**Background**
We build geared axis units for a large machine maker that reopens our prices every year. Each unit needs an AC servo motor with a holding brake and an absolute encoder. We need 20,000 motors a year. It is a middle-priced product, and cost per motor counts in every choice.

**Goals**
- 1.2 N m continuously at stall, 5 N m peak, 500 W, up to 6,000 rpm, from a 200 V three-phase amplifier.
- The brake holds 1.2 N m when its supply is lost, and opens on 24 V less 10 %.
- Position to 16 bits a turn. Turns are still counted when the machine is off, from a 6 V battery on the encoder cable.

**Constraints**
- Gearbox face: flange 60 mm square, pilot 50 h7 up to 3 mm high, four 5.5 mm holes on a 70 mm circle. The M5 screws are tightened from the motor's side with a straight key.
- Shaft: tip 26.5 mm from the face; 9 h6 with a shoulder 14.2 mm behind the tip; keyway for a 3 x 3 key, open at the tip. From there to 5 mm before the face, 10 mm diameter at most.
- Shaft load: 200 N across, at the middle of the 9 mm seat, and 50 N along.
- At most 160 mm long behind the face and 66 mm wide. Connectors stand at most 15 mm above the body. Mass at most 2.2 kg.
- All cables leave on one side. Our power and brake plugs take 1.5 mm pins at 6 by 5.4 mm pitch and have two M3 screws each; neither may enter the other's socket. The encoder cable has a ten-pin JN2 plug.
- Gearbox oil at the shaft; IP65 with plugs fitted; 40 °C ambient.

## Design

**What the shaft and the joints must carry**

The 200 N side load acts 19.4 mm ahead of the mounting face. With bearing centres 11 and 117.5 mm behind the face, the front bearing takes 200 x 136.9 / 106.5 = 257 N and the rear one 57 N. Bending is highest at the root of the 10 mm step: 200 N x 15.9 mm on 98 mm³ gives 32 MPa. Torsion is highest beside the output keyway, which leaves a 7.2 mm circle: 5 N m there gives 68 MPa of shear. C45 steel endures about 250 MPa in rotating bending and 150 MPa in reversed shear. Even with the bending doubled for its notch, both stay below half of that.

At 500 W and 6,000 rpm the torque is only 0.8 N m, so stall and peak size the motor.

**The mounting screws decide the bore**

The key must run past the body to screws on a 70 mm circle, so all four long corners are relieved to 19.5 mm from the centre planes. The nearest point of a relief is 29.6 mm from the axis. A 54 mm stator leaves 2.6 mm of wall there and 3 mm at the flats. A body 66 mm wide, as the brief allows, would gain nothing, because the corners still limit the bore. The body therefore stays at the flange's 60 mm.

Length is the free dimension. In order from the front come bracket, stator, brake, end plate and encoder, 145 mm in all.

**Torque from a 50 mm stack**

The stator has 12 teeth and the rotor 8 poles, with one coil on each tooth to keep the end turns short. In a 31 mm bore over 50 mm, 5 N m is a shear of 66 kPa on the bore and 1.2 N m is 16 kPa. Using the 15 mm of length to spare for more stack would ease this, but adds about 2,290 mm² x 15 mm x 7.5 g/cm³ = 0.26 kg, which takes the mass almost to its limit, and adds magnets and copper. The shorter stack wins.

I estimate 0.41 N m per ampere hot, so stall takes 2.9 A. Cold, at 0.45, the winding generates 0.45 / √3 x 628 = 163 V between lines at top speed, which leaves some voltage for its own drop. Four 7.4 ohm coils in parallel make 1.85 ohm a phase, so stall costs 3 x 2.9² x 1.85 = 47 W with cold copper, and about 65 W at 120 °C.

Sixteen neodymium magnets lie in two rows on sintered cores, turned 7.5 degrees against each other to reduce cogging. A 0.2 mm aramid band holds them. The running gap is 0.5 mm.

**A brake that fits behind the stator**

Springs close the brake and a 24 V magnet opens it. Six springs give 80 N. One disc has two friction faces: 80 x 2 x 0.018 m x 0.35 = 1.0 N m, which is too little. Doubling the springs to 160 N would ask more than the 150 N I estimate for the hot magnet at 21.6 V across a 0.22 mm gap. So there are two discs with a plate between them. Four faces hold 2.0 N m, and still 1.25 N m with friction at 0.25 and springs 13 % weak.

The price is a gap of 0.2 mm shared by four faces, 0.05 mm each. Three spacers set it. They are ground in 0.02 mm grades, because the plates' tolerances would otherwise use it up.

**Bearings, end play and the encoder's gap**

The shaft grows to 14 mm for the seal. The front bearing has to slide over that track, so it is a 6002 with a 15 mm bore. It locates the shaft, held between a shimmed shoulder and a circlip. The rear 608 slides in its seat against a wave washer.

The encoder is optical. A magnetic one would sit some 15 mm behind a brake magnet that switches on and off. The optical encoder's glass disc runs 0.4 mm from the mask. Heat lengthens the aluminium more than the shaft, 113 mm x 11 x 10⁻⁶ x 80 K = 0.1 mm, and opens the gap. Locating the shaft at the rear would avoid this, but would move the growth to the gearbox end. A graded shim sets the gap within 0.05 mm. The cap may reach about 100 °C, so the detector and the infrared diode are 125 °C grades. The harness's JST GH connector is rated to 85 °C only and must give way to a hotter type.

**Which pieces earn a tool at 20,000 a year**

- **Housing:** extruded 6063, sawn and bored. The corner reliefs come with the section. A die-cast tube 92 mm deep, cored from one end with 1.5 degrees of draft, would carry up to 2.4 mm of extra stock on the radius.
- **Front bracket and end plate:** die-cast A380, with only seats, faces and holes machined.
- **Stator sheets:** 143 stampings of 0.35 mm electrical steel, bonded.
- **Insulators, cap and sockets:** moulded, nearly all in glass-filled PBT, with drafted walls.
- **Brake plates and discs:** stamped; the plates are then ground, for flat faces and, in those that slide, for a thickness that enters the brake's gap.
- **Rotor cores and brake hub:** pressed and sintered, because both have keyways and profiles that would be slow to cut.
- **Shaft:** turned, hardened at the seal and ground.

Bearings, seal, magnets, contacts, screws and the encoder receptacle are bought.

The stack is 0.09 mm larger than its seat. At 150 °C the housing opens by 0.16 mm and the stack drops in. At 100 °C, with both hot, about 0.04 mm of the fit remains. At the bracket joint, 5 N m on four screws 31 mm from the axis is 40 N each.

**Three sockets in a row**

All sockets stand on the roof, each over or next to the part it serves. The front cavities of the power socket have their inner corners cut, those of the brake socket their outer corners, so plugs keyed to match cannot be exchanged. The earth pin is 1.5 mm longer than the others, so it makes first.

Three phase leads run to a ring-shaped circuit board in front of the coil ends, which also makes the star point. Their slack lies round the bearing boss, so that the contacts can be latched outside the window. A moulded guard keeps it off the shaft. The encoder harness hangs in a loop, so the cap can be held aside while it is plugged in.

For IP65, O-rings close the bracket and the round socket. Gaskets of 1.5 mm are squeezed to 1.15 mm between solid stops under the cap and the other two sockets. The shaft seal's sprung lip faces the oil.

**Assembly and service**

The stator is wound, wired, varnished and shrunk into the housing. Brake, rear bearing and end plate go onto the balanced rotor on the bench, in full view. This unit enters from behind and four lugs hold it. The bracket follows from the front, then the sockets, encoder and cap. Four screws open the encoder for service. Reaching the brake means drawing the whole rotor, which I accept for a holding brake.

**Check against the brief**

- **Torque, power and speed:** to be tested, above all the temperature at 1.2 N m in 40 °C.
- **Brake, 1.2 N m:** 2.0 N m nominal and 1.25 N m at the assumed worst, a thin margin of 4 %, most of which is lost as the linings wear. So the worst case isn't shown: the linings' lowest friction and the springs' spread must be established before release. Holding is to be tested, as is opening at 21.6 V.
- **Encoder, 16 bits and turn count:** to be tested; the board's circuits for counting and sending are still to be designed.
- **Gearbox face, shaft end and key access:** met in size, with 5.2 mm from the key's axis to the body, but the M5 heads don't seat flat. They reach 4.25 mm from the hole's centre, and the radius at the flange's root begins at 3.75 mm. The flange needs spot faces or a root radius below 1 mm; neither is in the model yet.
- **Side load, 200 N:** met in the shaft's strength, by the stresses above. The front bearing's life under 257 N is still to be worked out.
- **End load, 50 N:** carried, with a weak spot. The wave washer gives 62 N as set but perhaps 50 N hot, so the load can lift it. The front bearing then stops the shaft, after an estimated 0.21 mm at most under a hard push. The disc then still clears the mask, but by an estimated 0.09 mm at the worst; to be tested. A stronger washer, well above 50 N when hot, has to keep the shaft seated.
- **Length:** met, 145 mm of 160.
- **Width:** met, 60.1 mm of 66 over the rating label.
- **Connector height:** met, 11.8 mm of 15 with the dust cap.
- **Mass:** met, 1.9 kg of 2.2.
- **Cables on one side:** met, all three sockets are on the roof.
- **Plugs not interchangeable:** the sockets' 1.2 mm cut corners see to it only if your plugs are keyed to match; we need their drawings to confirm that.
- **IP65 and oil:** to be tested.
- **Cost:** not costed.

design.py (build123d, millimetres) builds the pieces and their assembly, and ends with product, the parts list, where each made piece names the folder of its shop programs. Its other words: bodies: what moves as one, the first standing still; joins: how the copies of a body hold; joints: a tree, each at 0 in the pose drawn; after: joints that move first; stops: copies that meet at the end of a range; springs: their two ends; cables: drawn only; order: each copy with the way it comes from, and how far; show: about six seconds of the product at work; stands: false if it is held, hung or bolted down; mounted: what a wall, door or bench holds; yearly: how many are made in a year; spec: the ratings, loads, sizes and flows of such a product; drives: what moves each axis; tools: tool points with their payload. Part 1 of 3:

FILE: design.py
"""AC servo motor with a 60 mm flange, a holding brake and an optical absolute encoder.

Round pieces are built along their own Z, which lies along the shaft and points rearward; their Y is up.
Sizes that end in _AT are stations: distances behind the mounting face. Angles run from the far side over the top.
"""
import math

from build123d import *


# ---- Frame
SIDE = 60
HALF = SIDE / 2
RELIEF, RELIEF_R = 19.5, 5  # the long corner reliefs, from the centre planes
EDGE_R = 1.2
LENGTH = 145
DRAFT, CORE_DRAFT = 0.55, 1.5  # the sides of bracket, cap and sockets lean by the draft
TIE_SPOTS = [(a * 26.5, b * 16) for a in (1, -1) for b in (1, -1)]  # screws of bracket and cap
M3_CLEAR, M25_CLEAR, M2_CLEAR = 3.4, 2.7, 2.2

# ---- Front bracket. Mounting face of the 60 mm servo frame: pilot 50 h7, four holes of 5.5 on PCD 70
FLANGE_T, FLANGE_ROUND, FLANGE_ROOT_R = 6, 80, 1.5
PILOT_D, PILOT_H, PILOT_CHAMFER = 50, 3, 0.7
MOUNT_PCD, MOUNT_HOLE = 70, 5.5
BRACKET_L = 26
NOTCH_W, NOTCH_DEEP = 6.4, 3.8
CAST_STOCK = 0.5
SEAL_D, SEAL_OD, SEAL_W, SEAL_AT = 14, 24, 6, -2.2
SEAL_STOP_D = 22.8
FRONT_BEARING, FRONT_BEARING_AT = (15, 20.4, 32, 9), 6.5  # 6002: bore, inner ring, outside, width
BEARING_SHIM = (31.8, 26, 0.2)  # on the seat's floor: its grade leaves the outer ring 0.05 of end play at most under the circlip
BORE_CLIP_T, BORE_CLIP_GROOVE = 1.2, 33.7  # DIN 472
SHAFT_CLIP_T, SHAFT_CLIP_GROOVE = 1, 14.3  # DIN 471
BOSS_D, BOSS_END_AT = 37.4, 18
GUARD_D, GUARD_FLANGE_D, GUARD_L, GUARD_WALL = 28.4, 35.4, 5.5, 1  # shuts the leads' room off from the shaft
GUARD_FILLET_R, GUARD_PILOT_R = GUARD_WALL / 2, 0.4  # the pilot's root lies within the seat's chamfer
ROOM_D, ROOM_FLOOR_AT = 49.9, 1.5
SPIGOT_BORE, SPIGOT_BORE_AT = 50.7, 20.5  # clears the front insulator and the connection ring
SPIGOT_L, SPIGOT_PLAY = 3.5, 0.04  # ends 1 short of the stack
SPIGOT_GROOVE_D, SPIGOT_GROOVE_W, SPIGOT_GROOVE_AT = 52.5, 1.4, 26.9  # for an O-ring 52 x 1
EARTH_R, EARTH_ANGLE, EARTH_PAD_D, EARTH_DEEP = 21.3, -15, 6.2, 6.5  # between two terminal pins
CORNER_SPOTS = [(a * 16.1, b * 25.9) for a in (1, -1) for b in (1, -1)]  # keep the casting's corners thin
CORNER_HOLE, CORNER_DEEP = 4.4, 20.4

# ---- Housing
CAP_AT = 119
GASKET_T, GASKET_GAP = 1.5, 1.15  # sheet within 0.1; cap and sockets stand on stops, which leave 14 to 31% of squeeze
HOUSING_L = CAP_AT - GASKET_GAP - BRACKET_L
HOUSING_BORE, STATOR_SEAT_D, END_SEAT_D = 51, 54, 53
TIE_DEEP = 9

# ---- Sockets on the roof
POWER_AT, BRAKE_SOCKET_AT, ENCODER_SOCKET_AT = 11.7, 105.8, 133
SOCKET_H = 8.4
GASKET, GASKET_R, GASKET_RECESS = (16.2, 15.6), 3, (17.6, 16.6)
POST_X, POST_Y = 4.3, 11.8
PLUG_SPOTS = [(-POST_X, POST_Y), (POST_X, -POST_Y)]  # threads for the plug's screws
FIXING_SPOTS = [(POST_X, POST_Y), (-POST_X, -POST_Y)]
FIXING_DEEP = 5.8
PITCH_X, PITCH_Y = 6, 5.4
CAVITY_X, CAVITY_Y, CAVITY_KEY = 5, 4.6, 1.2
CAVITY_FLOOR, NECK_DEEP, CONTACT_D, CONTACT_TAIL = -1, 2.5, 1.8, 3
CONTACT_PIN_D, CONTACT_L, EARTH_LEADS_BY = 1.5, 5.3, 1.5  # the earth pin makes first and breaks last
CAVITY_LEAD_IN = 0.15
NECK, NECK_R = (13, 12.6), 1.6  # the part of a socket that enters the roof
WINDOW, GASKET_WINDOW = (NECK[0] + 0.4, NECK[1] + 0.4), (NECK[0] + 0.2, NECK[1] + 0.2)
POWER_BASE, POWER_BASE_R, POWER_BASE_H = (19.7, 34.2), 4.6, 3.3
POWER_BLOCK, POWER_GAP, BLOCK_R = (17.5, 32), 15.8, 3.5
POWER_SHELL_H = 6.2
BULGE_R, BULGE_OUT = 5.5, 1
HEAD_POCKET_D, HEAD_POCKET_DEEP = 5.9, 3.4
MARK, MARK_DEEP = (1.6, 3.6), 0.4
INSERT_RIM_D = 5.2
INSERT_D, INSERT_L, INSERT_RIM_T = 4.2, 5.7, 0.7
BRAKE_BASE, BRAKE_BASE_R, BRAKE_BASE_H = (23.6, 35.4), 4, 2.8
BRAKE_BLOCK, BRAKE_GAP = (18.4, 33), 16.8
SHELL, SHELL_H = (13.6, 13.4), 5.8
SHELL_STEP, SHELL_STEP_H = (15, 14.8), 3.4
SHELL_FLANGE, SHELL_FLANGE_T = (GASKET_RECESS[0] - 0.2, GASKET_RECESS[1] - 0.2), 0.9
GATE_POCKET_W, GATE_POCKET_DEEP = 3.6, 0.6  # at both ends of the base's recess, for the vestige of the insert's gate
POST_D, POST_HEAD_L, POST_SHANK_L, POST_HOLE_DEEP = 5.2, 7.2, 5.4, 5  # the posts screw into blind holes in the roof
POST_THREAD_L, POST_TAP_DEEP, POST_HEX, POST_HEX_DEEP, POST_PILOT_DEEP = 4.4, 3.8, 2, 6.1, 6.4
PLATE, PLATE_R, PLATE_T = (22.4, 38.4), 3, 2.2
PLATE_SPOTS = [(a * 8.2, b * 16.2) for a in (1, -1) for b in (1, -1)]
BARREL_D, BARREL_H, TAIL_D, TAIL_L = 18.6, 10, 13, 4
DUST_CAP_D, DUST_CAP_H = 21.4, 9.6
CODE_LABEL, CODE_LABEL_AT, CODE_LABEL_DROP = (6.8, 6.2), 17, 11.5
RATING_LABEL, RATING_LABEL_AT, LABEL_T = (38, 30), 49, 0.1

# ---- Stator: 12 teeth
TEETH, SHEET_T, SHEETS = 12, 0.35, 143  # the stack is pressed and gauged to 50 +-0.2 by leaving out sheets; drawn without its varnish
STACK_L = SHEETS * SHEET_T
STATOR_AT = 30.5
STATOR_END_AT = STATOR_AT + STACK_L
STATOR_BORE, SHRINK_FIT = 31, 0.09  # still tight with the housing at 100 C
TOOTH_W, TOOTH_FROM, TOOTH_TO, SLOT_MOUTH, SLOT_FLOOR = 4.4, 16.5, 23.8, 2, 24.2
PEG_R, PEG_SLOT_W, PEG_SLOT_L, PEG_L = 24.1, 1.5, 1.9, 2  # three radial slots centre an insulator however it has shrunk
LINER_T, LINER_FLAP, NEEDLE_WAY = 0.2, 2.5, 1  # the flaps wrap the coils' inner corners: 3 of creepage to the tooth tips
WEDGE_T, WEDGE_OVER = NEEDLE_WAY - 2 * LINER_T, 2
INSULATOR_D, INSULATOR_FLOOR, FLANGE_W, FLANGE_WALL = 50.4, 2, 6.6, 0.95  # the floor is the creepage to the stack's ends
GATE_FLAT_R = 24.8  # on the rear insulator's rim: 0.7 of room for the gate's vestige in the housing's bore
FRONT_END_TURN, REAR_END_TURN = 4, 2.6  # the front ones pass between the terminal posts
FRONT_FLANGE_H, REAR_FLANGE_H = (INSULATOR_FLOOR + turns + 0.2 for turns in (FRONT_END_TURN, REAR_END_TURN))
LINER_L = STACK_L + 2 * INSULATOR_FLOOR  # the liners lap over both insulators
WIRE_D, WRAP_H = 0.25, 0.8
PIN_D, PIN_L, PIN_DEEP, PIN_POST_D, PIN_RADII = 0.7, 7, 3.8, 2.4, (16.6, 23)
WRAP_ROOM = 5  # the rim is notched at each pin, for the winding needle
RING_D, RING_BORE, BOARD_T = 49.4, 30, 1.6
RING_SEAT_H = FRONT_FLANGE_H + WRAP_H + 0.3
RING_AT = STATOR_AT - RING_SEAT_H - BOARD_T
RING_HOLE, LEAD_PAD_R = 1, 22.4
LEAD_ANGLES = {"U": 75, "V": 105, "W": 135}

# ---- Rotor: 8 poles in two rows
POLES, SKEW = 8, 7.5
CORE_FLATS, CORE_BORE, CORE_L, CORE_PLAY, BORE_CHAMFER = 24.4, 16, 25, 0.02, 0.4  # the cores slide on over their key, and are bonded
MAGNET_W, MAGNET_T, MAGNET_EDGE = 9.6, 2.6, 1
BAND_D = 30
BALANCE_D, BALANCE_T, BALANCE_FIT = 28, 3, 0.03  # a ring at each end of the cores, drilled on the balancing machine to G 2.5 (0.7 g mm a plane); drawn undrilled

# ---- Shaft. Output end 9 h6 with a keyway for a key 3 x 3, DIN 6885
TIP_AT, TIP_D = -26.5, 9
STEP_AT, STEP_D = -12.3, 10
UNDERCUT_D, UNDERCUT_W = 8.7, 1
SHOULDER_AT, SHOULDER_R = -3.5, 1
KEY_W, KEY_DEEP, KEY_L = 3, 1.8, 12.9
HUB_KEY_DEEP, CORE_KEY_L, HUB_KEY_L = 1.4, 48, 8  # keys of the same section drive the cores and the brake hub
END_TAP_DEEP = 6
JOURNAL_AT, COLLAR_D, NECK_D, TAIL_SHAFT_D = 4, 18, 14, 10.4
BEARING_FIT = 0.004
STUB_AT, STUB_END_AT, STUB_D, STUB_PLAY = 121.7, 126.1, 6, 0.01

# ---- End plate
END_PLATE_AT, END_PLATE_T, END_PLATE_PLAY = 114.5, 3, 0.04
END_SEAT_AT = END_PLATE_AT - 0.6  # the seat only centres the plate: its four lugs are clamped on the housing's end face
REAR_BEARING, REAR_BEARING_AT = (8, 12.5, 22, 7), 114  # 608
WAVE_H = 1.6
REAR_BOSS_D, REAR_BOSS_AT, REAR_LIP_D, REAR_FACE_AT = 27, 113.3, 16, 124
REAR_FACE_D = 24.8  # the earthed boss is bevelled to this face, clear of the diode's can, which is one of its poles
LUG_SPOTS = [(a * 14.7, b * 25.2) for a in (1, -1) for b in (1, -1)]
LUG_W, LUG_T, LUG_ROOT_R, LUG_TAP_DEEP = 5, 2.8, 22, 5.9
WEB_BACK_AT = END_PLATE_AT + END_PLATE_T
LUG_AT = BRACKET_L + HOUSING_L
PILLAR_SPOTS, PILLAR_D = [(21.5, 0), (-21.5, 0)], 5

# ---- Brake: two discs, four friction faces
BRAKE_D, YOKE_L, YOKE_BORE, SHIELD_T = 50, 15.5, 12, 0.5
YOKE_AT = END_PLATE_AT - YOKE_L
YOKE_RECESS = END_PLATE_AT - REAR_BOSS_AT + SHIELD_T + 0.1
GROOVE_ID, GROOVE_OD, GROOVE_DEEP = 27, 41, 11.3
BOBBIN_L, BOBBIN_WALL, BOBBIN_PLAY = 11, 0.9, 0.2
BOBBIN_FILLET_R, BOBBIN_MOUTH_R = BOBBIN_WALL / 2, 1.5 * BOBBIN_WALL  # the wall stays even from tube to flange
BRAKE_SCREW_R, BRAKE_SCREW_ANGLES = 22.6, (30, 150, 270)
SPRINGS, SPRING_R, SPRING_POCKET_D, SPRING_POCKET_DEEP = 6, 10, 4.2, 9
SPRING_D, SPRING_WIRE, SPRING_COILS, SPRING_FREE = 3.8, 0.55, 9, 13.6  # 13.3 N each
BRAKE_GAP_AIR = 0.2  # set to 0.22 at most by the grade of the spacers
SPRING_L = SPRING_POCKET_DEEP + BRAKE_GAP_AIR
ARMATURE_T, ARMATURE_BORE, FIXED_T, FIXED_BORE, MIDDLE_T = 2.9, 13, 1.9, 24, 0.9
HUB_RECESS_D, HUB_RECESS_DEEP = 22.6, 1.4  # in the armature: 0.8 clear of the hub's end
DISC_D, DISC_T, LINING_ID, LINING_T = 39.6, 1.2, 32, 0.6
SPACER_D, SPACER_PLAY = 4.4, 0.25
ARMATURE_AT = YOKE_AT - BRAKE_GAP_AIR - ARMATURE_T
MIDDLE_AT = ARMATURE_AT - 2 * LINING_T - DISC_T - MIDDLE_T
DISCS_AT = [face - LINING_T - DISC_T for face in (MIDDLE_AT, ARMATURE_AT)]
SPACER_AT = DISCS_AT[0] - LINING_T
SPACER_L = YOKE_AT - SPACER_AT
FIXED_AT = SPACER_AT - FIXED_T
HUB_AT, HUB_L, HUB_BORE, HUB_FIT = 87.5, 9, 11, 0.01  # a light fit that centres the hub; it is bonded against its shoulder, and the key drives it
HUB_TEETH, HUB_TOOTH_W, HUB_ROOT, HUB_TIP, HUB_PLAY, HUB_CORNER = 8, 3, 9, 10.7, 0.08, 0.5
HUB_LEAD_L, HUB_LEAD_IN, HUB_LEAD_LAND = 0.6, 0.55, 0.05  # the teeth taper on tips and flanks, and find discs that lie 0.6 off centre or 3 degrees out
LEAD_BORE, BRAKE_LEAD_Z, SLEEVE_R, SLEEVE_L = 2, 10.2, 20.1, 2.6
LEAD_BLOCK, LEAD_CHANNEL_W, START_SLIT_W = (9, 3.3, 1.6), 9.4, 1  # the bobbin's block holds both splices, and slides down a channel in the yoke's outer wall
LEAD_BLOCK_R = 19  # the block's foot; it stands behind the winding's window, in a notch of the yoke's back
LEAD_NOTCH_R = LEAD_BLOCK_R - BOBBIN_PLAY
LEAD_FLAT_R, LEAD_FLAT_Z = 22.4, 2.5  # a flat on the yoke, where the leads and their slack lie

# ---- Encoder
BOARD_AT, BOARD_D, BOARD_BORE = 131.4, 49, 7
DETECTOR, MASK = (6, 4.4, 1.3), (3.2, 2.4, 0.5)  # the mask lies within the diode's parallel beam of 4.2
OPTIC_GAP, HUB_SHIM = 0.4, (5.8, 3.1, 0.6)  # the gap from disc to mask is wider than the rotor's end play, and is set within 0.05 by the grade of the shim on the shaft's end
CODE_DISC_D, CODE_DISC_BORE, CODE_DISC_T, TRACK_R = 36, 10, 0.5, 16
CODE_DISC_AT = BOARD_AT - DETECTOR[2] - MASK[2] - OPTIC_GAP - CODE_DISC_T
DISC_HUB_AT, DISC_HUB_D, DISC_FLANGE_D, DISC_FLANGE_T, DISC_HUB_END_AT = 122.4, 11, 18, 1.4, 130.8
DISC_HUB_FLOOR_AT = STUB_END_AT + HUB_SHIM[2]
HOLDER_D, HOLDER_WALL, HOLDER_BORE, HOLDER_PILOT_L = 41, 1.5, 13, 1.2
HOLDER_H = BOARD_AT - REAR_FACE_AT
DOWEL_SPOTS, DOWEL_HOLE, DOWEL_BOSS_D = [(15, 15), (-15, -15)], 1.5, 3.8  # locate the board; the mask is aligned to these holes
LED_D, LED_H, LED_FLANGE_D, LED_FLANGE_T, LED_LEG_L = 4.7, 4.2, 5.4, 0.4, 3  # TO-46 can with a lens
LED_SEAT_D, LED_SEAT_H = 7.4, 3.4
HEADER, HEADER_Y, HEADER_PITCH, PLUG_H = (10.75, 4.25, 4.05), 13, 1.25, 7.3
LED_PAD_X, LED_PAD_Y, LED_PAD_HOLE = 1.27, -22.6, 0.8

# ---- Encoder cap
CAP_L, CAP_FLANGE_T, CAP_END_R = LENGTH - CAP_AT, 6, 0.8
CAP_WALL, CAP_STOP_D = 2, 5
CAP_CORNER_R, CAP_FLOOR_R = 1.5, CAP_WALL / 2  # inside: between the side walls, and round the end wall
RECESS_SIDE, RECESS_HIGH, RECESS_R = 23.2, 12.5, 3.6
RAIL_SIDE, RAIL_HIGH, RAIL_FROM = 13.2, 22.4, 3.2  # carry the socket's screws
TAPPING_PILOT, TAPPING_DEEP = 2.4, 6.4
TAIL_HOLE, TAIL_REBATE_D, TAIL_REBATE_DEEP = 13.2, 15.6, 0.8

SLOT_HALF = math.radians(180 / TEETH)
BOTTOM = (Align.CENTER, Align.CENTER, Align.MIN)
TOP = (Align.CENTER, Align.CENTER, Align.MAX)


def polar(r, angle):
    return (r * math.cos(math.radians(angle)), r * math.sin(math.radians(angle)))


def turned(point, angle):
    c, s = polar(1, angle)
    return (point[0] * c - point[1] * s, point[0] * s + point[1] * c)


def level(z):
    return Plane.XY.offset(z)


def slope(length, angle=DRAFT):
    return length * math.tan(math.radians(angle))


def half_section(points):
    """The sketch of a turned piece, from (diameter, z) points."""
    with BuildSketch(Plane.XZ) as section:
        with BuildLine():
            Polyline(*[(d / 2, z) for d, z in points], close=True)
        make_face()
    return section.sketch


def circles_at(part, z):
    """The round edges of a turned shape at a height, from the inside out."""
    return part.edges().filter_by(GeomType.CIRCLE).filter_by_position(Axis.Z, z - 0.01, z + 0.01).sort_by(SortBy.RADIUS)


def corner_cuts(side, high, radius):
    """What is cut from the four corners of the square frame, from (side, high) outward."""
    with BuildSketch() as cuts:
        with GridLocations(2 * side + HALF, 2 * high + HALF, 2, 2):
            RectangleRounded(HALF, HALF, radius)
    return cuts.sketch


def frame_outline(inset=0.0, recessed=False, edge=EDGE_R, pad=0.0):
    """The section of the body: a square with relieved corners and, behind the cap's flange, screw recesses. pad: the top lobe is so much higher."""
    with BuildSketch() as outline:
        with Locations((0, pad / 2)):
            Rectangle(SIDE - 2 * inset, SIDE - 2 * inset + pad)
        add(corner_cuts(RELIEF - inset, RELIEF - inset, RELIEF_R + inset), mode=Mode.SUBTRACT)
        if recessed:
            add(corner_cuts(RECESS_SIDE - inset, RECESS_HIGH - inset, RECESS_R + inset), mode=Mode.SUBTRACT)
        if edge:
            fillet([v for v in outline.vertices() if max(abs(v.X), abs(v.Y)) > HALF - inset - 0.01], edge)
        if edge and recessed:
            fillet([v for v in outline.vertices() if abs(abs(v.X) - RECESS_SIDE + inset) < 0.01 and abs(v.Y) > RELIEF - inset], edge)
    return outline.sketch


def tapering(outline, height):
    """A prism on an outline at z = 0 whose walls lean inward by the draft."""
    with BuildPart() as prism:
        extrude(outline, height)
        draft([f for f in prism.faces() if abs(f.normal_at().Z) < 0.5], Plane.XY, DRAFT)
    return prism.part


def drilled(d, deep, mouth=0.0):
    """A blind hole with its drill point, from z = 0 down; mouth: its countersink."""
    with BuildPart() as hole:
        top = [(d + 2 * mouth, 0), (d, -mouth)] if mouth else [(d, 0)]
        revolve(half_section([(0, 0), *top, (d, -deep), (0, -deep - 0.18 * d)]), Axis.Z)
    return hole.part


def tapped(d, pitch, deep):
    """A blind tapped hole from z = 0 down: the thread at its major diameter, the drill two pitches deeper."""
    with BuildPart() as hole:
        Cylinder(d / 2, deep, align=TOP)
        add(drilled(round(d - pitch, 2), deep + 2 * pitch))
    return hole.part


def roof(z):
    """The top of bracket, housing or cap at their own z, with x along the shaft as on the sockets."""
    return Plane(origin=(0, HALF, z), x_dir=(0, 0, 1), z_dir=(0, 1, 0))


# ================================================================ Frame
def bracket_casting():
    """The front bracket as die-cast, parted at the back of the flange."""
    s = CAST_STOCK
    with BuildPart() as relief:
        with BuildSketch(level(BRACKET_L + 1)):
            back = RELIEF - slope(BRACKET_L + 1 - FLANGE_T)
            add(corner_cuts(back, back, RELIEF_R))
        extrude(amount=FLANGE_T - BRACKET_L - 1, taper=DRAFT)
        fillet(relief.edges().group_by(Axis.Z)[0], FLANGE_ROOT_R)
    with BuildPart() as casting:
        with BuildSketch(level(FLANGE_T)) as parting:
            with Locations((0, s / 2)):
                Rectangle(SIDE, SIDE + s)
            Circle(FLANGE_ROUND / 2, mode=Mode.INTERSECT)
        extrude(parting.sketch, BRACKET_L + s - FLANGE_T, taper=DRAFT)
        add(relief.part, mode=Mode.SUBTRACT)
        rims = [e for e in casting.edges() if e.length > BRACKET_L / 2 and abs(e.tangent_at(0.5).Z) > 0.9 and max(abs(e.center().X), abs(e.center().Y)) > HALF - 1]
        fillet(rims, EDGE_R * 0.75)
        extrude(parting.sketch, -FLANGE_T - s, taper=CORE_DRAFT / 2)
        with BuildSketch(level(-s)):
            Circle(PILOT_D / 2 + s + 0.1)
        extrude(amount=-PILOT_H, taper=CORE_DRAFT)
        with BuildSketch(level(BRACKET_L + s)):
            Circle(STATOR_SEAT_D / 2 + s + 0.1)
        extrude(amount=SPIGOT_L, taper=CORE_DRAFT)
        # the room for leads and coil ends, and the bearing boss that stands in it
        with BuildSketch(level(BRACKET_L + SPIGOT_L + s)):
            Circle(ROOM_D / 2)
        extrude(amount=ROOM_FLOOR_AT - BRACKET_L - SPIGOT_L - s, taper=CORE_DRAFT, mode=Mode.SUBTRACT)
        boss_h = BOSS_END_AT + s - ROOM_FLOOR_AT
        with BuildSketch(level(ROOM_FLOOR_AT)):
            Circle(BOSS_D / 2 + slope(boss_h, CORE_DRAFT))
        extrude(amount=boss_h, taper=CORE_DRAFT)
        fillet([e for e in casting.edges().filter_by(GeomType.CIRCLE) if abs(e.center().Z - ROOM_FLOOR_AT) < 0.01], 1.5)
        with BuildSketch(level(ROOM_FLOOR_AT)):
            with PolarLocations(EARTH_R + 0.2, 1, EARTH_ANGLE):
                Rectangle(8.4, EARTH_PAD_D + 2 * slope(boss_h, CORE_DRAFT))
        extrude(amount=boss_h, taper=CORE_DRAFT)
        seat, seal = FRONT_BEARING[2] - 2 * s, SEAL_STOP_D - s
        floor = SEAL_AT + SEAL_W + 1.2
        revolve(half_section([(0, -PILOT_H - s), (SEAL_OD - s, -PILOT_H - s), (seal, floor), (SEAL_OD + 2.4, floor), (SEAL_OD + 2.8, floor - 2), (seat - 1, floor - 2), (seat - 0.8, floor),
                              (seat, BOSS_END_AT + s), (0, BOSS_END_AT + s)]), Axis.Z, mode=Mode.SUBTRACT)
        # notches for the screw heads, and cored corners
        for x, y in TIE_SPOTS:
            with BuildSketch(level(-s)):
                with Locations((x + math.copysign(NOTCH_W / 2, x), y)):
                    SlotCenterToCenter(NOTCH_W, NOTCH_W + 0.3)
            extrude(amount=NOTCH_DEEP + s, taper=2 * CORE_DRAFT, mode=Mode.SUBTRACT)
        with BuildSketch(level(BRACKET_L + s)):
            with Locations(*CORNER_SPOTS):
                Circle(CORNER_HOLE / 2)
        extrude(amount=-CORNER_DEEP, taper=1.5 * CORE_DRAFT, mode=Mode.SUBTRACT)
        with Locations(level(NOTCH_DEEP)), Locations(*TIE_SPOTS):
            Cone(M3_CLEAR / 2 - 0.7, M3_CLEAR / 2 - 0.25, BRACKET_L + s - NOTCH_DEEP, align=BOTTOM, mode=Mode.SUBTRACT)
    return casting.part


BRACKET_FRONT = [(PILOT_D - 2 * PILOT_CHAMFER, -PILOT_H), (PILOT_D - 0.01, PILOT_CHAMFER - PILOT_H), (PILOT_D - 0.01, 0)]
BRACKET_SEAL_BORE = [(SEAL_OD + 1.8, -PILOT_H), (SEAL_OD, 0.9 - PILOT_H), (SEAL_OD, SEAL_AT + SEAL_W), (SEAL_STOP_D, SEAL_AT + SEAL_W)]
CLIP_AT = FRONT_BEARING_AT + FRONT_BEARING[3]
SEAT_FLOOR_AT = FRONT_BEARING_AT - BEARING_SHIM[2]
CLIP_GROOVE_AT, CLIP_GROOVE_END_AT = CLIP_AT - 0.1, CLIP_AT + BORE_CLIP_T  # the circlip bears on its groove's rear flank
EARTH_SPOT = polar(EARTH_R, EARTH_ANGLE)
SPIGOT_D, SPIGOT_END_AT = STATOR_SEAT_D - SPIGOT_PLAY, BRACKET_L + SPIGOT_L
BRACKET_ROOM_BORE = [(SPIGOT_BORE, SPIGOT_END_AT), (SPIGOT_BORE, SPIGOT_BORE_AT), (ROOM_D - 0.8, SPIGOT_BORE_AT - 1), (ROOM_D - 0.8, BOSS_END_AT)]


def make_front_bracket():
    seat, groove_end, far = FRONT_BEARING[2], SPIGOT_GROOVE_AT + SPIGOT_GROOVE_W, FLANGE_ROUND + 4
    with BuildPart() as bracket:
        add(bracket_casting())
        # mounting face, pilot and the bores for seal and bearing
        revolve(half_section([(0, -PILOT_H - 1), (far, -PILOT_H - 1), (far, 0), *BRACKET_FRONT[::-1], *BRACKET_SEAL_BORE,
                              (SEAL_STOP_D, FRONT_BEARING_AT - 1.5), (0, FRONT_BEARING_AT - 1.5)]), Axis.Z, mode=Mode.SUBTRACT)
        revolve(half_section([(0, SEAT_FLOOR_AT), (seat, SEAT_FLOOR_AT), (seat, CLIP_GROOVE_AT), (BORE_CLIP_GROOVE, CLIP_GROOVE_AT), (BORE_CLIP_GROOVE, CLIP_GROOVE_END_AT),
                              (seat, CLIP_GROOVE_END_AT), (seat, BOSS_END_AT - 0.4), (seat + 0.8, BOSS_END_AT), *BRACKET_ROOM_BORE[::-1], (0, SPIGOT_END_AT)]), Axis.Z, mode=Mode.SUBTRACT)
        # joint face and spigot with its O-ring groove
        revolve(half_section([(0, SPIGOT_END_AT), (SPIGOT_D - 0.8, SPIGOT_END_AT), (SPIGOT_D, SPIGOT_END_AT - 0.4), (SPIGOT_D, groove_end), (SPIGOT_GROOVE_D, groove_end), (SPIGOT_GROOVE_D, SPIGOT_GROOVE_AT),
                              (SPIGOT_D, SPIGOT_GROOVE_AT), (SPIGOT_D, BRACKET_L), (far, BRACKET_L), (far, SPIGOT_END_AT + 1), (0, SPIGOT_END_AT + 1)]), Axis.Z, mode=Mode.SUBTRACT)
        split(bisect_by=roof(0), keep=Keep.BOTTOM)
        with BuildSketch(roof(POWER_AT)):
            RectangleRounded(*WINDOW, NECK_R)
        extrude(amount=-8, mode=Mode.SUBTRACT)
        with Locations(roof(POWER_AT)), Locations(*FIXING_SPOTS):
            add(tapped(3, 0.5, FIXING_DEEP), mode=Mode.SUBTRACT)
        with Locations((*EARTH_SPOT, BOSS_END_AT)):
            add(tapped(3, 0.5, EARTH_DEEP), mode=Mode.SUBTRACT)
        with Locations(Plane.XY.reverse()), PolarLocations(MOUNT_PCD / 2, 4, 45):
            CounterSinkHole(MOUNT_HOLE / 2, MOUNT_HOLE / 2 + 0.4, depth=FLANGE_T + 1.5, counter_sink_angle=90)
        with Locations(*TIE_SPOTS):
            Cylinder(M3_CLEAR / 2, BRACKET_L, align=BOTTOM, mode=Mode.SUBTRACT)
    return bracket.part


def make_lead_guard():
    """Stands in the mouth of the bearing seat and reaches into the connection ring."""
    bore, pilot, lean, t = GUARD_D - 2 * GUARD_WALL, FRONT_BEARING[2] - 0.06, 2 * slope(GUARD_L + GUARD_WALL), GUARD_WALL
    with BuildPart() as guard:
        revolve(half_section([(bore + lean, -t), (pilot - 0.6, -t), (pilot, 0.3 - t), (pilot, 0), (GUARD_FLANGE_D, 0), (GUARD_FLANGE_D, t), (GUARD_D + lean, t), (GUARD_D, GUARD_L), (bore, GUARD_L)]), Axis.Z)
        for z, radius in ((t, GUARD_FILLET_R), (0, GUARD_PILOT_R)):
            fillet(circles_at(guard, z)[0], radius)
    return guard.part


def lug_sketch():
    """Four rounded tongues that run out to the end plate's screws."""
    with BuildSketch() as lugs:
        for x, y in LUG_SPOTS:
            middle = (1 + LUG_ROOT_R / math.hypot(x, y)) / 2
            SlotCenterPoint((x * middle, y * middle), (x, y), LUG_W)
    return lugs.sketch


def make_housing():
    stator, end = STATOR_END_AT - BRACKET_L, END_SEAT_AT - BRACKET_L
    with BuildPart() as housing:
        extrude(frame_outline(), HOUSING_L)
        revolve(half_section([(0, 0), (STATOR_SEAT_D + 0.6, 0), (STATOR_SEAT_D, 0.8), (STATOR_SEAT_D, stator), (HOUSING_BORE, stator), (HOUSING_BORE, end),
                              (END_SEAT_D, end), (END_SEAT_D, HOUSING_L - 0.5), (END_SEAT_D + 1, HOUSING_L), (0, HOUSING_L)]), Axis.Z, mode=Mode.SUBTRACT)
        with Locations(level(HOUSING_L)), Locations(*LUG_SPOTS):
            add(tapped(2.5, 0.45, LUG_TAP_DEEP), mode=Mode.SUBTRACT)
        with Locations(Plane.XY.reverse(), level(HOUSING_L)), Locations(*TIE_SPOTS):
            add(tapped(3, 0.5, TIE_DEEP), mode=Mode.SUBTRACT)
        with BuildSketch(roof(BRAKE_SOCKET_AT - BRACKET_L)):
            RectangleRounded(*WINDOW, NECK_R)
        extrude(amount=-10, mode=Mode.SUBTRACT)
        with Locations(roof(BRAKE_SOCKET_AT - BRACKET_L)), Locations(*PLUG_SPOTS):
            add(tapped(3, 0.5, POST_HOLE_DEEP), mode=Mode.SUBTRACT)
    return housing.part


def end_plate_casting():
    """The rear end plate as die-cast, parted where the lugs begin."""
    s, lean = CAST_STOCK, 2 * CORE_DRAFT
    seat, hole = REAR_BEARING[2] - 2 * s, REAR_LIP_D - 2 * s
    mouth, lip, back = REAR_BOSS_AT - s - END_PLATE_AT, REAR_LIP_AT - s - END_PLATE_AT, REAR_FACE_AT + s - END_PLATE_AT
    with BuildPart() as casting:
        with BuildSketch(level(END_PLATE_T - s)) as parting:
            Circle(END_SEAT_D / 2 + s + 0.1)
        extrude(parting.sketch, -END_PLATE_T, taper=lean)
        extrude(parting.sketch, s, taper=lean)
        with BuildSketch(level(-s)):
            Circle(REAR_BOSS_D / 2 + s)
        extrude(amount=mouth + s, taper=lean)
        with BuildSketch(level(END_PLATE_T)):
            Circle(REAR_BOSS_D / 2 + 0.2)
            with Locations(*PILLAR_SPOTS):
                Circle(PILLAR_D / 2 + 0.4)
        extrude(amount=back - END_PLATE_T, taper=lean)
        revolve(half_section([(REAR_FACE_D - 2 * s, back), (REAR_FACE_D + 4, back), (REAR_FACE_D + 4, back - s - 2)]), Axis.Z, mode=Mode.SUBTRACT)
        fillet([e for e in casting.edges().filter_by(GeomType.CIRCLE) if abs(e.center().Z - END_PLATE_T) < 0.01 and e.radius < REAR_BOSS_D * 0.6], 1)
        with BuildSketch(level(END_PLATE_T - s)):
            add(lug_sketch())
        extrude(amount=LUG_AT + LUG_T + s - WEB_BACK_AT, taper=lean)
        revolve(half_section([(0, mouth), (seat + 0.4, mouth), (seat - 0.6, lip), (hole - 0.3, lip), (hole, back), (0, back)]), Axis.Z, mode=Mode.SUBTRACT)
        fillet([e for e in casting.edges().filter_by(GeomType.CIRCLE) if abs(e.center().Z - lip) < 0.01 and e.radius > hole / 2 + 1], 0.8)
    return casting.part


END_PLATE_D = END_SEAT_D - END_PLATE_PLAY
REAR_BOSS_FIT_D = REAR_BOSS_D - 0.04
REAR_LIP_AT = REAR_BEARING_AT + REAR_BEARING[3] + WAVE_H


def make_end_plate():
    mouth, lip, back = (z - END_PLATE_AT for z in (REAR_BOSS_AT, REAR_LIP_AT, REAR_FACE_AT))
    seat = REAR_BEARING[2]
    with BuildPart() as plate:
        add(end_plate_casting())
        revolve(half_section([(0, mouth - 1), (70, mouth - 1), (70, LUG_AT - END_PLATE_AT), (END_PLATE_D, LUG_AT - END_PLATE_AT), (END_PLATE_D, 0.5), (END_PLATE_D - 1, 0), (REAR_BOSS_FIT_D, 0),
                              (REAR_BOSS_FIT_D, mouth + 0.3), (REAR_BOSS_FIT_D - 0.6, mouth), (seat + 0.8, mouth), (seat, mouth + 0.4), (seat, lip), (REAR_LIP_D, lip),
                              (REAR_LIP_D, back), (70, back), (70, back + 1), (0, back + 1)]), Axis.Z, mode=Mode.SUBTRACT)
        with Locations(*LUG_SPOTS, *[polar(BRAKE_SCREW_R, a) for a in BRAKE_SCREW_ANGLES]):
            Hole(M25_CLEAR / 2)
        with Locations(*PILLAR_SPOTS):
            Hole(2 / 2)  # tapped M2
    return plate.part


def cap_room():
    """The hollow of the encoder cap, without the rails under the socket's screws."""
    with BuildSketch() as outline:
        add(frame_outline(CAP_WALL, True, edge=0))
        offset(amount=-CAP_CORNER_R)
        offset(amount=CAP_CORNER_R)
    with BuildPart() as room:
        add(tapering(outline.sketch, CAP_L - CAP_WALL))
        with BuildSketch(level(RAIL_FROM)):
            with Locations((RAIL_SIDE + 6, RAIL_HIGH + 6), (-RAIL_SIDE - 6, RAIL_HIGH + 6)):
                RectangleRounded(12, 12, 2)
        extrude(amount=CAP_L, taper=-DRAFT, mode=Mode.SUBTRACT)
        fillet([e for e in room.edges(Select.NEW) if abs(e.tangent_at(0.5).Z) > 0.9], CAP_CORNER_R)
        fillet(room.edges().group_by(Axis.Z)[-1], CAP_FLOOR_R)
    return room.part


def cap_pad_cores():
    """What is cored from the cap's pad: the socket's hole with its O-ring rebate, screw holes and two pockets."""
    with BuildPart() as cores:
        with Locations(roof(ENCODER_SOCKET_AT - CAP_AT)):
            Cylinder(TAIL_REBATE_D / 2, TAIL_REBATE_DEEP, align=TOP)
            Cone(TAIL_HOLE / 2, TAIL_HOLE / 2 + 0.05, CAP_WALL + 1, align=TOP)
            with Locations(*PLATE_SPOTS):
                Cone(TAPPING_PILOT / 2 - 0.04, TAPPING_PILOT / 2 + 0.04, TAPPING_DEEP, align=TOP)
        with BuildSketch(roof(ENCODER_SOCKET_AT - CAP_AT)):
            with GridLocations(1, 2 * PLATE_SPOTS[0][1], 1, 2):
                SlotOverall(10, 2.6)
        extrude(amount=CAP_WALL + RAIL_HIGH - HALF, taper=1)
    return cores.part


def make_encoder_cap():
    with BuildPart() as cap:
        add(tapering(frame_outline(0, True, pad=3), CAP_L))
        fillet(cap.edges().group_by(Axis.Z)[-1], CAP_END_R)
        add(tapering(frame_outline(pad=3), CAP_FLANGE_T))  # the flange, with ears under the screw heads
        split(bisect_by=roof(0), keep=Keep.BOTTOM)  # the flat pad under the socket
        add(cap_room(), mode=Mode.SUBTRACT)
        add(cap_pad_cores(), mode=Mode.SUBTRACT)
        with Locations(*TIE_SPOTS):
            Cylinder(CAP_STOP_D / 2, GASKET_GAP, align=TOP)  # the stops, which also locate the gasket
        with Locations(level(CAP_FLANGE_T)), Locations(*TIE_SPOTS):
            Cone(M3_CLEAR / 2 + 0.07, M3_CLEAR / 2, CAP_FLANGE_T + GASKET_GAP, align=TOP, mode=Mode.SUBTRACT)
    return cap.part


def make_cap_gasket():
    with BuildPart() as gasket:
        with BuildSketch():
            add(frame_outline(0.1))
            add(frame_outline(CAP_WALL, True, 0.6), mode=Mode.SUBTRACT)
            with Locations(*TIE_SPOTS):
                Circle(CAP_STOP_D / 2 + 0.05, mode=Mode.SUBTRACT)
        extrude(amount=GASKET_T)
    return gasket.part


# ================================================================ Stator
def slot_corners(inset=0.0, mouth=SLOT_MOUTH / 2):
    """One stator slot about the X axis, from its mouth round to its mouth."""
    half, flank, (c, s) = math.degrees(SLOT_HALF), TOOTH_W / 2 + inset, polar(1, math.degrees(SLOT_HALF))
    near, far, floor = TOOTH_FROM + inset, TOOTH_TO - inset, SLOT_FLOOR - inset
    side = [((near - mouth * s) / c, -mouth), turned((near, flank), -half), turned((far, flank), -half), (floor, (floor * c - far) / s)]
    return [*side, *[(x, -y) for x, y in side[::-1]]]


def slot_outline():
    corners, inner = slot_corners(), STATOR_BORE / 2 - 1
    return [(inner, corners[0][1]), *corners, (inner, corners[-1][1])]


def make_stator_sheet():
    with BuildPart() as sheet:
        with BuildSketch():
            Circle((STATOR_SEAT_D + SHRINK_FIT) / 2)
            Circle(STATOR_BORE / 2, mode=Mode.SUBTRACT)
            with PolarLocations(0, TEETH, 180 / TEETH):
                Polygon(*slot_outline(), align=None, mode=Mode.SUBTRACT)
            with PolarLocations(PEG_R, 3, 90):
                SlotOverall(PEG_SLOT_L, PEG_SLOT_W, mode=Mode.SUBTRACT)
        extrude(amount=SHEET_T)
    return sheet.part


def make_slot_liner():
    """Its flaps stand out through the mouth while the teeth are wound, and are then tucked in along the coils; drawn tucked in"""
    outer, inner = slot_corners(0, WEDGE_T / 2), slot_corners(LINER_T, NEEDLE_WAY / 2)
    end = inner[0][0] + LINER_FLAP
    with BuildPart() as liner:
        with BuildSketch():
            Polygon((end, outer[0][1]), *outer, (end, outer[-1][1]), (end, inner[-1][1]), *inner[::-1], (end, inner[0][1]), align=None)
        extrude(amount=LINER_L)
    return liner.part


def make_slot_wedge():
    """Fills the needle's way: it parts the two phases of a slot, presses the liner's flaps on them and so shuts the mouth."""
    near, far = slot_corners(0, WEDGE_T / 2)[0][0], SLOT_FLOOR - LINER_T
    with BuildPart() as wedge:
        with Locations(((near + far) / 2, 0, -WEDGE_OVER)):
            Box(far - near, WEDGE_T, LINER_L + 2 * WEDGE_OVER, align=BOTTOM)
    return wedge.part


def insulator_body(flange_h, rim_h):
    """A rim with a floor and an inner flange for each tooth, and three pegs for the stack."""
    near, far = TOOTH_FROM, TOOTH_TO
    with BuildPart() as insulator:
        with BuildSketch():
            Circle(INSULATOR_D / 2)
        extrude(amount=rim_h, taper=DRAFT)
        with BuildSketch():
            RegularPolygon(far, TEETH, major_radius=False, rotation=180 / TEETH)
            RegularPolygon(SLOT_FLOOR, TEETH, major_radius=False, mode=Mode.INTERSECT)
        extrude(amount=rim_h, taper=-DRAFT, mode=Mode.SUBTRACT)
        with BuildSketch():
            with PolarLocations((near + far) / 2, TEETH):
                Rectangle(far - near + 1, TOOTH_W)
        extrude(amount=INSULATOR_FLOOR)
        with BuildSketch():
            with PolarLocations(near - FLANGE_WALL / 2, TEETH):
                Rectangle(FLANGE_WALL, FLANGE_W)
        extrude(amount=flange_h, taper=DRAFT)
        with PolarLocations(PEG_R, 3, 90):
            Cone(PEG_SLOT_W / 2 - 0.12, PEG_SLOT_W / 2 - 0.03, PEG_L, align=TOP)
    return insulator.part


def make_end_insulator():
    with BuildPart() as insulator:
        add(insulator_body(REAR_FLANGE_H, REAR_FLANGE_H))
        split(bisect_by=Plane(origin=(GATE_FLAT_R, 0, 0), z_dir=(1, 0, slope(1))), keep=Keep.BOTTOM)
    return insulator.part


PIN_SPOTS = [polar(r, 360 * k / TEETH) for k in range(TEETH) for r in PIN_RADII]


def make_terminal_insulator():
    """The front insulator: two posts on each tooth are moulded round the terminal pins, and the higher rim carries the connection ring."""
    with BuildPart() as insulator:
        add(insulator_body(FRONT_FLANGE_H, RING_SEAT_H))
        with BuildSketch(level(FRONT_FLANGE_H)):
            with PolarLocations(TOOTH_TO, TEETH):
                Rectangle(WRAP_ROOM, WRAP_ROOM)
        extrude(amount=RING_SEAT_H, taper=-DRAFT, mode=Mode.SUBTRACT)
        with Locations(*PIN_SPOTS):
            Cone(PIN_POST_D / 2 + slope(FRONT_FLANGE_H), PIN_POST_D / 2, FRONT_FLANGE_H, align=BOTTOM)
        with Locations(level(FRONT_FLANGE_H - PIN_DEEP)), Locations(*PIN_SPOTS):
            add(make_terminal_pin(), mode=Mode.SUBTRACT)
    return insulator.part


def make_terminal_pin():
    with BuildPart() as pin:
        Cylinder(PIN_D / 2, PIN_L, align=BOTTOM)
        chamfer(pin.edges().filter_by(GeomType.CIRCLE), 0.2)
    return pin.part


def make_coil():
    """165 turns round one tooth, needle wound: 48% of its room is bare copper. Each end is wrapped round a terminal pin; z = 0 is the front of the stack."""
    flank, long = TOOTH_W / 2 + LINER_T, LINER_L + FRONT_END_TURN + REAR_END_TURN
    post = PIN_POST_D / 2 + slope(FRONT_FLANGE_H)
    with BuildPart() as coil:
        for r in (TOOTH_FROM + LINER_T, TOOTH_TO - LINER_T):
            half = r * math.tan(SLOT_HALF) - NEEDLE_WAY / 2 / math.cos(SLOT_HALF)
            with BuildSketch(Plane(origin=(r, 0, (STACK_L + REAR_END_TURN - FRONT_END_TURN) / 2), x_dir=(0, 1, 0), z_dir=(1, 0, 0))):
                RectangleRounded(2 * half, long, half - flank)
        loft(ruled=True)
        with BuildSketch():
            RegularPolygon(SLOT_FLOOR - LINER_T, TEETH, major_radius=False)
        extrude(amount=long, both=True, mode=Mode.INTERSECT)
        with Locations((0, 0, STACK_L / 2)):
            Box(SIDE, 2 * flank, LINER_L, mode=Mode.SUBTRACT)
        for r, inward in zip(PIN_RADII, (1, -1)):
            with Locations((r + inward * (post + WIRE_D) / 2, 0, -FRONT_FLANGE_H)):
                Box(post + WIRE_D, WIRE_D, 3 * WIRE_D)
            with Locations((r, 0, -FRONT_FLANGE_H)):
                Cylinder(PIN_D / 2 + WIRE_D, WRAP_H, align=TOP)
                Cylinder(PIN_D / 2, WRAP_H, align=TOP, mode=Mode.SUBTRACT)
                Cylinder(post, FRONT_FLANGE_H, align=BOTTOM, mode=Mode.SUBTRACT)
    return coil.part


def make_connection_ring():
    with BuildPart() as ring:
        with BuildSketch():
            Circle(RING_D / 2)
            Circle(RING_BORE / 2, mode=Mode.SUBTRACT)
            with Locations(*PIN_SPOTS, *[polar(LEAD_PAD_R, a) for a in LEAD_ANGLES.values()]):
                Circle(RING_HOLE / 2, mode=Mode.SUBTRACT)
        extrude(amount=BOARD_T)
    return ring.part


# ================================================================ Rotor
JOURNAL_D, CORE_SEAT_D, HUB_SEAT_D, REAR_JOURNAL_D = FRONT_BEARING[0] + BEARING_FIT, CORE_BORE - CORE_PLAY, HUB_BORE + HUB_FIT, REAR_BEARING[0] + BEARING_FIT
COLLAR_FIT_D, NECK_FIT_D, STUB_FIT_D = COLLAR_D + BALANCE_FIT, NECK_D + BALANCE_FIT, STUB_D - STUB_PLAY

SHAFT_GROOVES = [(UNDERCUT_D, STEP_AT - UNDERCUT_W, STEP_AT), (SHAFT_CLIP_GROOVE, FRONT_BEARING_AT - SHAFT_CLIP_T - 0.1, FRONT_BEARING_AT)]  # floor, from, to
CORE_END_AT, HUB_END_AT = STATOR_AT + 2 * CORE_L, HUB_AT + HUB_L
NECK_AT = CORE_END_AT - 0.3  # the rear balance ring bears on the cores, not on the shaft's shoulder
SHAFT_FRONT = [(TIP_D - 1, TIP_AT), (TIP_D, TIP_AT + 0.5), (TIP_D, STEP_AT), (STEP_D, STEP_AT + 0.9), (STEP_D, SHOULDER_AT), (SEAL_D - 1.2, SHOULDER_AT), (SEAL_D, SHOULDER_AT + 1.2),
               (SEAL_D, JOURNAL_AT), (JOURNAL_D, JOURNAL_AT + 0.5), (JOURNAL_D, CLIP_AT), (COLLAR_D - 0.6, CLIP_AT), (COLLAR_FIT_D, CLIP_AT + 0.8)]
SHAFT_REAR = [(STUB_FIT_D - 0.8, STUB_END_AT), (STUB_FIT_D, STUB_END_AT - 0.4), (STUB_FIT_D, STUB_AT), (REAR_JOURNAL_D - 0.8, STUB_AT), (REAR_JOURNAL_D, STUB_AT - 0.7), (REAR_JOURNAL_D, REAR_BEARING_AT),
              (TAIL_SHAFT_D, REAR_BEARING_AT), (TAIL_SHAFT_D, HUB_END_AT + 1), (HUB_SEAT_D, HUB_END_AT), (HUB_SEAT_D, HUB_AT), (NECK_D - 0.6, HUB_AT), (NECK_FIT_D, HUB_AT - 0.8), (NECK_FIT_D, NECK_AT),
              (CORE_SEAT_D - 0.6, NECK_AT), (CORE_SEAT_D, NECK_AT - 0.5), (CORE_SEAT_D, STATOR_AT), (COLLAR_FIT_D, STATOR_AT)]
ROTOR_KEYS = [(STATOR_AT + CORE_L, CORE_BORE / 2 - KEY_DEEP, CORE_KEY_L), (HUB_AT + HUB_L / 2, HUB_BORE / 2 - KEY_DEEP, HUB_KEY_L)]  # middle, floor, length


def keyway_floor(at, high):
    return Plane(origin=(0, high, at), x_dir=(0, 0, 1), z_dir=(0, 1, 0))


def make_shaft():
    with BuildPart() as shaft:
        revolve(half_section([(0, TIP_AT), *SHAFT_FRONT, *SHAFT_REAR[::-1], (0, STUB_END_AT)]), Axis.Z)
        fillet(shaft.edges().filter_by(GeomType.CIRCLE).filter_by_position(Axis.Z, SHOULDER_AT - 0.1, SHOULDER_AT + 0.1).sort_by(SortBy.RADIUS)[0], SHOULDER_R)
        for floor, start, end in SHAFT_GROOVES:
            with BuildSketch(level(start)):
                Circle(COLLAR_D / 2)
                Circle(floor / 2, mode=Mode.SUBTRACT)
            extrude(amount=end - start, mode=Mode.SUBTRACT)
        for at, floor, length in [(TIP_AT, TIP_D / 2 - KEY_DEEP, 2 * KEY_L), *ROTOR_KEYS]:
            with BuildSketch(keyway_floor(at, floor)):
                SlotOverall(length, KEY_W)
            extrude(amount=KEY_W, mode=Mode.SUBTRACT)
        with Locations(level(TIP_AT).reverse(), level(STUB_END_AT)):
            add(tapped(3, 0.5, END_TAP_DEEP), mode=Mode.SUBTRACT)
            Cone(1.2, 1.85, 1.1, align=TOP, mode=Mode.SUBTRACT)  # 60 degree centres
    return shaft.part


def core_outline():
    with BuildSketch() as outline:
        RegularPolygon(CORE_FLATS / 2, POLES, major_radius=False, rotation=180 / POLES)
        fillet(outline.vertices(), 0.5)
    return outline.sketch


def hub_keyway(bore, turn=0.0):
    """The keyway in a hub's bore, drawn from the axis upward."""
    with BuildSketch() as keyway:
        with Locations(Rot(0, 0, turn)):
            Rectangle(KEY_W + 0.05, bore / 2 + HUB_KEY_DEEP, align=(Align.CENTER, Align.MIN))
        fillet(keyway.vertices(), 0.4)
    return keyway.sketch


def chamfered_bore(d, length):
    """A bore with a lead-in at both ends."""
    c = BORE_CHAMFER
    with BuildPart() as bore:
        revolve(half_section([(0, 0), (d + 2 * c, 0), (d, c), (d, length - c), (d + 2 * c, length), (0, length)]), Axis.Z)
    return bore.part


def make_rotor_core():
    """The keyway lies half the skew beside a pole, so that the second core, turned over, is skewed against the first."""
    with BuildPart() as core:
        extrude(core_outline(), CORE_L)
        add(chamfered_bore(CORE_BORE, CORE_L), mode=Mode.SUBTRACT)
        extrude(hub_keyway(CORE_BORE, SKEW / 2), CORE_L, mode=Mode.SUBTRACT)
    return core.part


def make_magnet():
    with BuildPart() as magnet:
        with BuildSketch():
            with BuildLine():
                edge = Polyline((MAGNET_EDGE, MAGNET_W / 2), (0, MAGNET_W / 2), (0, -MAGNET_W / 2), (MAGNET_EDGE, -MAGNET_W / 2))
                ThreePointArc(edge @ 1, (MAGNET_T, 0), edge @ 0)
            make_face()
        extrude(amount=CORE_L)
    return magnet.part


def make_tube(outside, inside, length):
    with BuildPart() as tube:
        with BuildSketch():
            Circle(outside / 2)
            Circle(inside / 2, mode=Mode.SUBTRACT)
        extrude(amount=length)
    return tube.part


def make_rotor_band():
    return make_tube(BAND_D, CORE_FLATS + 2 * MAGNET_T, 2 * CORE_L)


def balance_ring(bore):
    with BuildPart() as ring:
        Cylinder(BALANCE_D / 2, BALANCE_T, align=BOTTOM)
        with Locations(level(BALANCE_T)):
            CounterSinkHole(bore / 2, bore / 2 + BORE_CHAMFER, counter_sink_angle=90)
    return ring.part


def make_front_balance_ring():
    return balance_ring(COLLAR_D)


def make_rear_balance_ring():
    return balance_ring(NECK_D)


# ================================================================ Brake
def hub_corners(play=0.0):
    """The straight-sided teeth of the brake hub; with play, the hole in the disc."""
    w, root, tip = HUB_TOOTH_W / 2 + play, HUB_ROOT + 2 * play, HUB_TIP + 2 * play
    return [turned(p, 360 * k / HUB_TEETH) for k in range(HUB_TEETH) for p in ((root, -w), (tip, -w), (tip, w), (root, w))]


def hub_outline(play=0.0):
    with BuildSketch() as outline:
        Polygon(*hub_corners(play), align=None)
        fillet(outline.vertices(), HUB_CORNER)
    return outline.sketch


def make_brake_hub():
    with BuildPart() as hub:
        extrude(hub_outline(), HUB_L - HUB_LEAD_L)
        for z, less in ((HUB_L - HUB_LEAD_L, HUB_LEAD_LAND), (HUB_L, HUB_LEAD_IN)):
            with BuildSketch(level(z)):
                add(hub_outline(-less))
        loft(ruled=True)
        add(chamfered_bore(HUB_BORE, HUB_L), mode=Mode.SUBTRACT)
        extrude(hub_keyway(HUB_BORE), HUB_L, mode=Mode.SUBTRACT)
    return hub.part


def make_brake_disc():
    with BuildPart() as disc:
        with BuildSketch():
            Circle(DISC_D / 2)
            add(hub_outline(HUB_PLAY), mode=Mode.SUBTRACT)
        extrude(amount=DISC_T)
    return disc.part


def make_brake_lining():
    return make_tube(DISC_D, LINING_ID, LINING_T)


def notched_outline(bore):
    """A plate that slides along the three spacers, which take its torque."""
    with BuildSketch() as outline:
        Circle(BRAKE_D / 2)
        Circle(bore / 2, mode=Mode.SUBTRACT)
        with PolarLocations(BRAKE_SCREW_R + 2, 3, BRAKE_SCREW_ANGLES[0]):
            SlotCenterToCenter(4, SPACER_D + SPACER_PLAY, mode=Mode.SUBTRACT)
    return outline.sketch


def make_brake_armature():
    with BuildPart() as armature:
        extrude(notched_outline(ARMATURE_BORE), ARMATURE_T)
        Cylinder(HUB_RECESS_D / 2, HUB_RECESS_DEEP, align=BOTTOM, mode=Mode.SUBTRACT)
    return armature.part


def make_brake_middle_plate():
    with BuildPart() as plate:
        extrude(notched_outline(FIXED_BORE), MIDDLE_T)
    return plate.part


def make_brake_plate():
    with BuildPart() as plate:
        with BuildSketch():
            Circle(BRAKE_D / 2)
            Circle(FIXED_BORE / 2, mode=Mode.SUBTRACT)
            with PolarLocations(BRAKE_SCREW_R, 3, BRAKE_SCREW_ANGLES[0]):
                Circle(M25_CLEAR / 2, mode=Mode.SUBTRACT)
        extrude(amount=FIXED_T)
    return plate.part


def make_brake_spacer():
    return make_tube(SPACER_D, M25_CLEAR, SPACER_L)


def make_brake_spring():
    return make_tube(SPRING_D, SPRING_D - 2 * SPRING_WIRE, SPRING_L)


def make_brake_yoke():
    floor = YOKE_L - YOKE_RECESS
    with BuildPart() as yoke:
        revolve(half_section([(YOKE_BORE, 0), (BRAKE_D, 0), (BRAKE_D, YOKE_L - 0.5), (BRAKE_D - 1, YOKE_L), (REAR_BOSS_D + 0.6, YOKE_L), (REAR_BOSS_D, YOKE_L - 0.3),
                              (REAR_BOSS_D, floor), (YOKE_BORE, floor)]), Axis.Z)
        with BuildSketch():
            Circle(GROOVE_OD / 2)
            Circle(GROOVE_ID / 2, mode=Mode.SUBTRACT)
        extrude(amount=GROOVE_DEEP, mode=Mode.SUBTRACT)
        with PolarLocations(SPRING_R, SPRINGS):
            Cylinder(SPRING_POCKET_D / 2, SPRING_POCKET_DEEP, align=BOTTOM, mode=Mode.SUBTRACT)
        with PolarLocations(BRAKE_SCREW_R, 3, BRAKE_SCREW_ANGLES[0]):
            Hole(2.5 / 2)  # tapped M2.5 through: the plate's screws in front, the end plate's behind
        with Locations((0, LEAD_FLAT_R, LEAD_FLAT_Z)):
            Box(BRAKE_D, HALF, YOKE_L, align=(Align.CENTER, Align.MIN, Align.MIN), mode=Mode.SUBTRACT)
        with Locations((0, (GROOVE_ID + GROOVE_OD) / 4)):
            Box(LEAD_CHANNEL_W, HALF, GROOVE_DEEP, align=(Align.CENTER, Align.MIN, Align.MIN), mode=Mode.SUBTRACT)
        with Locations((0, LEAD_NOTCH_R)):
            Box(LEAD_CHANNEL_W, HALF, YOKE_L, align=(Align.CENTER, Align.MIN, Align.MIN), mode=Mode.SUBTRACT)
    return yoke.part


BOBBIN_BORE, BOBBIN_D = GROOVE_ID + BOBBIN_PLAY, GROOVE_OD - 2 * BOBBIN_PLAY
BOBBIN_TUBE_D = BOBBIN_BORE + 2 * BOBBIN_WALL


def bobbin_start_slit():
    """The slit in the rear flange by which the winding's start leaves the tube."""
    with BuildPart() as slit:
        with Locations((PITCH_Y / 2, SLEEVE_R, BOBBIN_L - BOBBIN_WALL)):
            Box(START_SLIT_W, SLEEVE_R - BOBBIN_TUBE_D / 2 - BOBBIN_FILLET_R, 2 * BOBBIN_WALL, align=(Align.CENTER, Align.MAX, Align.MIN))
    return slit.part


def make_brake_bobbin():
    near, far, lean = BOBBIN_WALL, BOBBIN_L - BOBBIN_WALL, 0.07
    with BuildPart() as bobbin:
        revolve(half_section([(BOBBIN_BORE + 2 * slope(BOBBIN_L), 0), (BOBBIN_D, 0), (BOBBIN_D, near - lean), (BOBBIN_TUBE_D, near), (BOBBIN_TUBE_D, far),
                              (BOBBIN_D, far + lean), (BOBBIN_D, BOBBIN_L), (BOBBIN_BORE, BOBBIN_L)]), Axis.Z)
        fillet([circles_at(bobbin, z)[0] for z in (near, far)], BOBBIN_FILLET_R)
        fillet([circles_at(bobbin, z)[0] for z in (0, BOBBIN_L)], BOBBIN_MOUTH_R)
        # the lead block lies flush with the flange's inner face, so that the wire passes it; the sleeved splices are laid in its grooves after winding
        with Locations((0, LEAD_BLOCK_R, far + lean)):
            Box(*LEAD_BLOCK, align=(Align.CENTER, Align.MIN, Align.MIN))
        with BuildSketch(Plane.XZ.offset(-SLEEVE_R)):
            with Locations((0, BRAKE_LEAD_Z - GROOVE_DEEP + BOBBIN_L)), GridLocations(PITCH_Y, 1, 2, 1):
                Circle(LEAD_BORE / 2)
        extrude(amount=-SLEEVE_L, mode=Mode.SUBTRACT)
        add(bobbin_start_slit(), mode=Mode.SUBTRACT)
    return bobbin.part


def make_brake_coil():
    with BuildPart() as coil:
        add(make_tube(BOBBIN_D - 0.6, BOBBIN_TUBE_D, BOBBIN_L - 2 * BOBBIN_WALL))
        fillet(coil.edges().filter_by(GeomType.CIRCLE).group_by(SortBy.RADIUS)[0], BOBBIN_FILLET_R)
    return coil.part


def make_lead_sleeve():
    return make_tube(LEAD_BORE, 1.1, SLEEVE_L)


SHIELD_D, SHIELD_BORE = REAR_BOSS_D - 0.2, TAIL_SHAFT_D + 0.6


def make_dust_shield():
    return make_tube(SHIELD_D, SHIELD_BORE, SHIELD_T)


# ================================================================ Encoder
DISC_PILOT_D = CODE_DISC_BORE - 0.2  # leaves room to centre the disc by its track; the pilot's free end is the hub's grip
DISC_HUB_OUTSIDE = [(DISC_HUB_D, DISC_HUB_AT), (DISC_HUB_D, CODE_DISC_AT - DISC_FLANGE_T), (DISC_FLANGE_D, CODE_DISC_AT - DISC_FLANGE_T), (DISC_FLANGE_D, CODE_DISC_AT),
                    (DISC_PILOT_D, CODE_DISC_AT), (DISC_PILOT_D, DISC_HUB_END_AT - 0.3), (DISC_PILOT_D - 0.6, DISC_HUB_END_AT)]
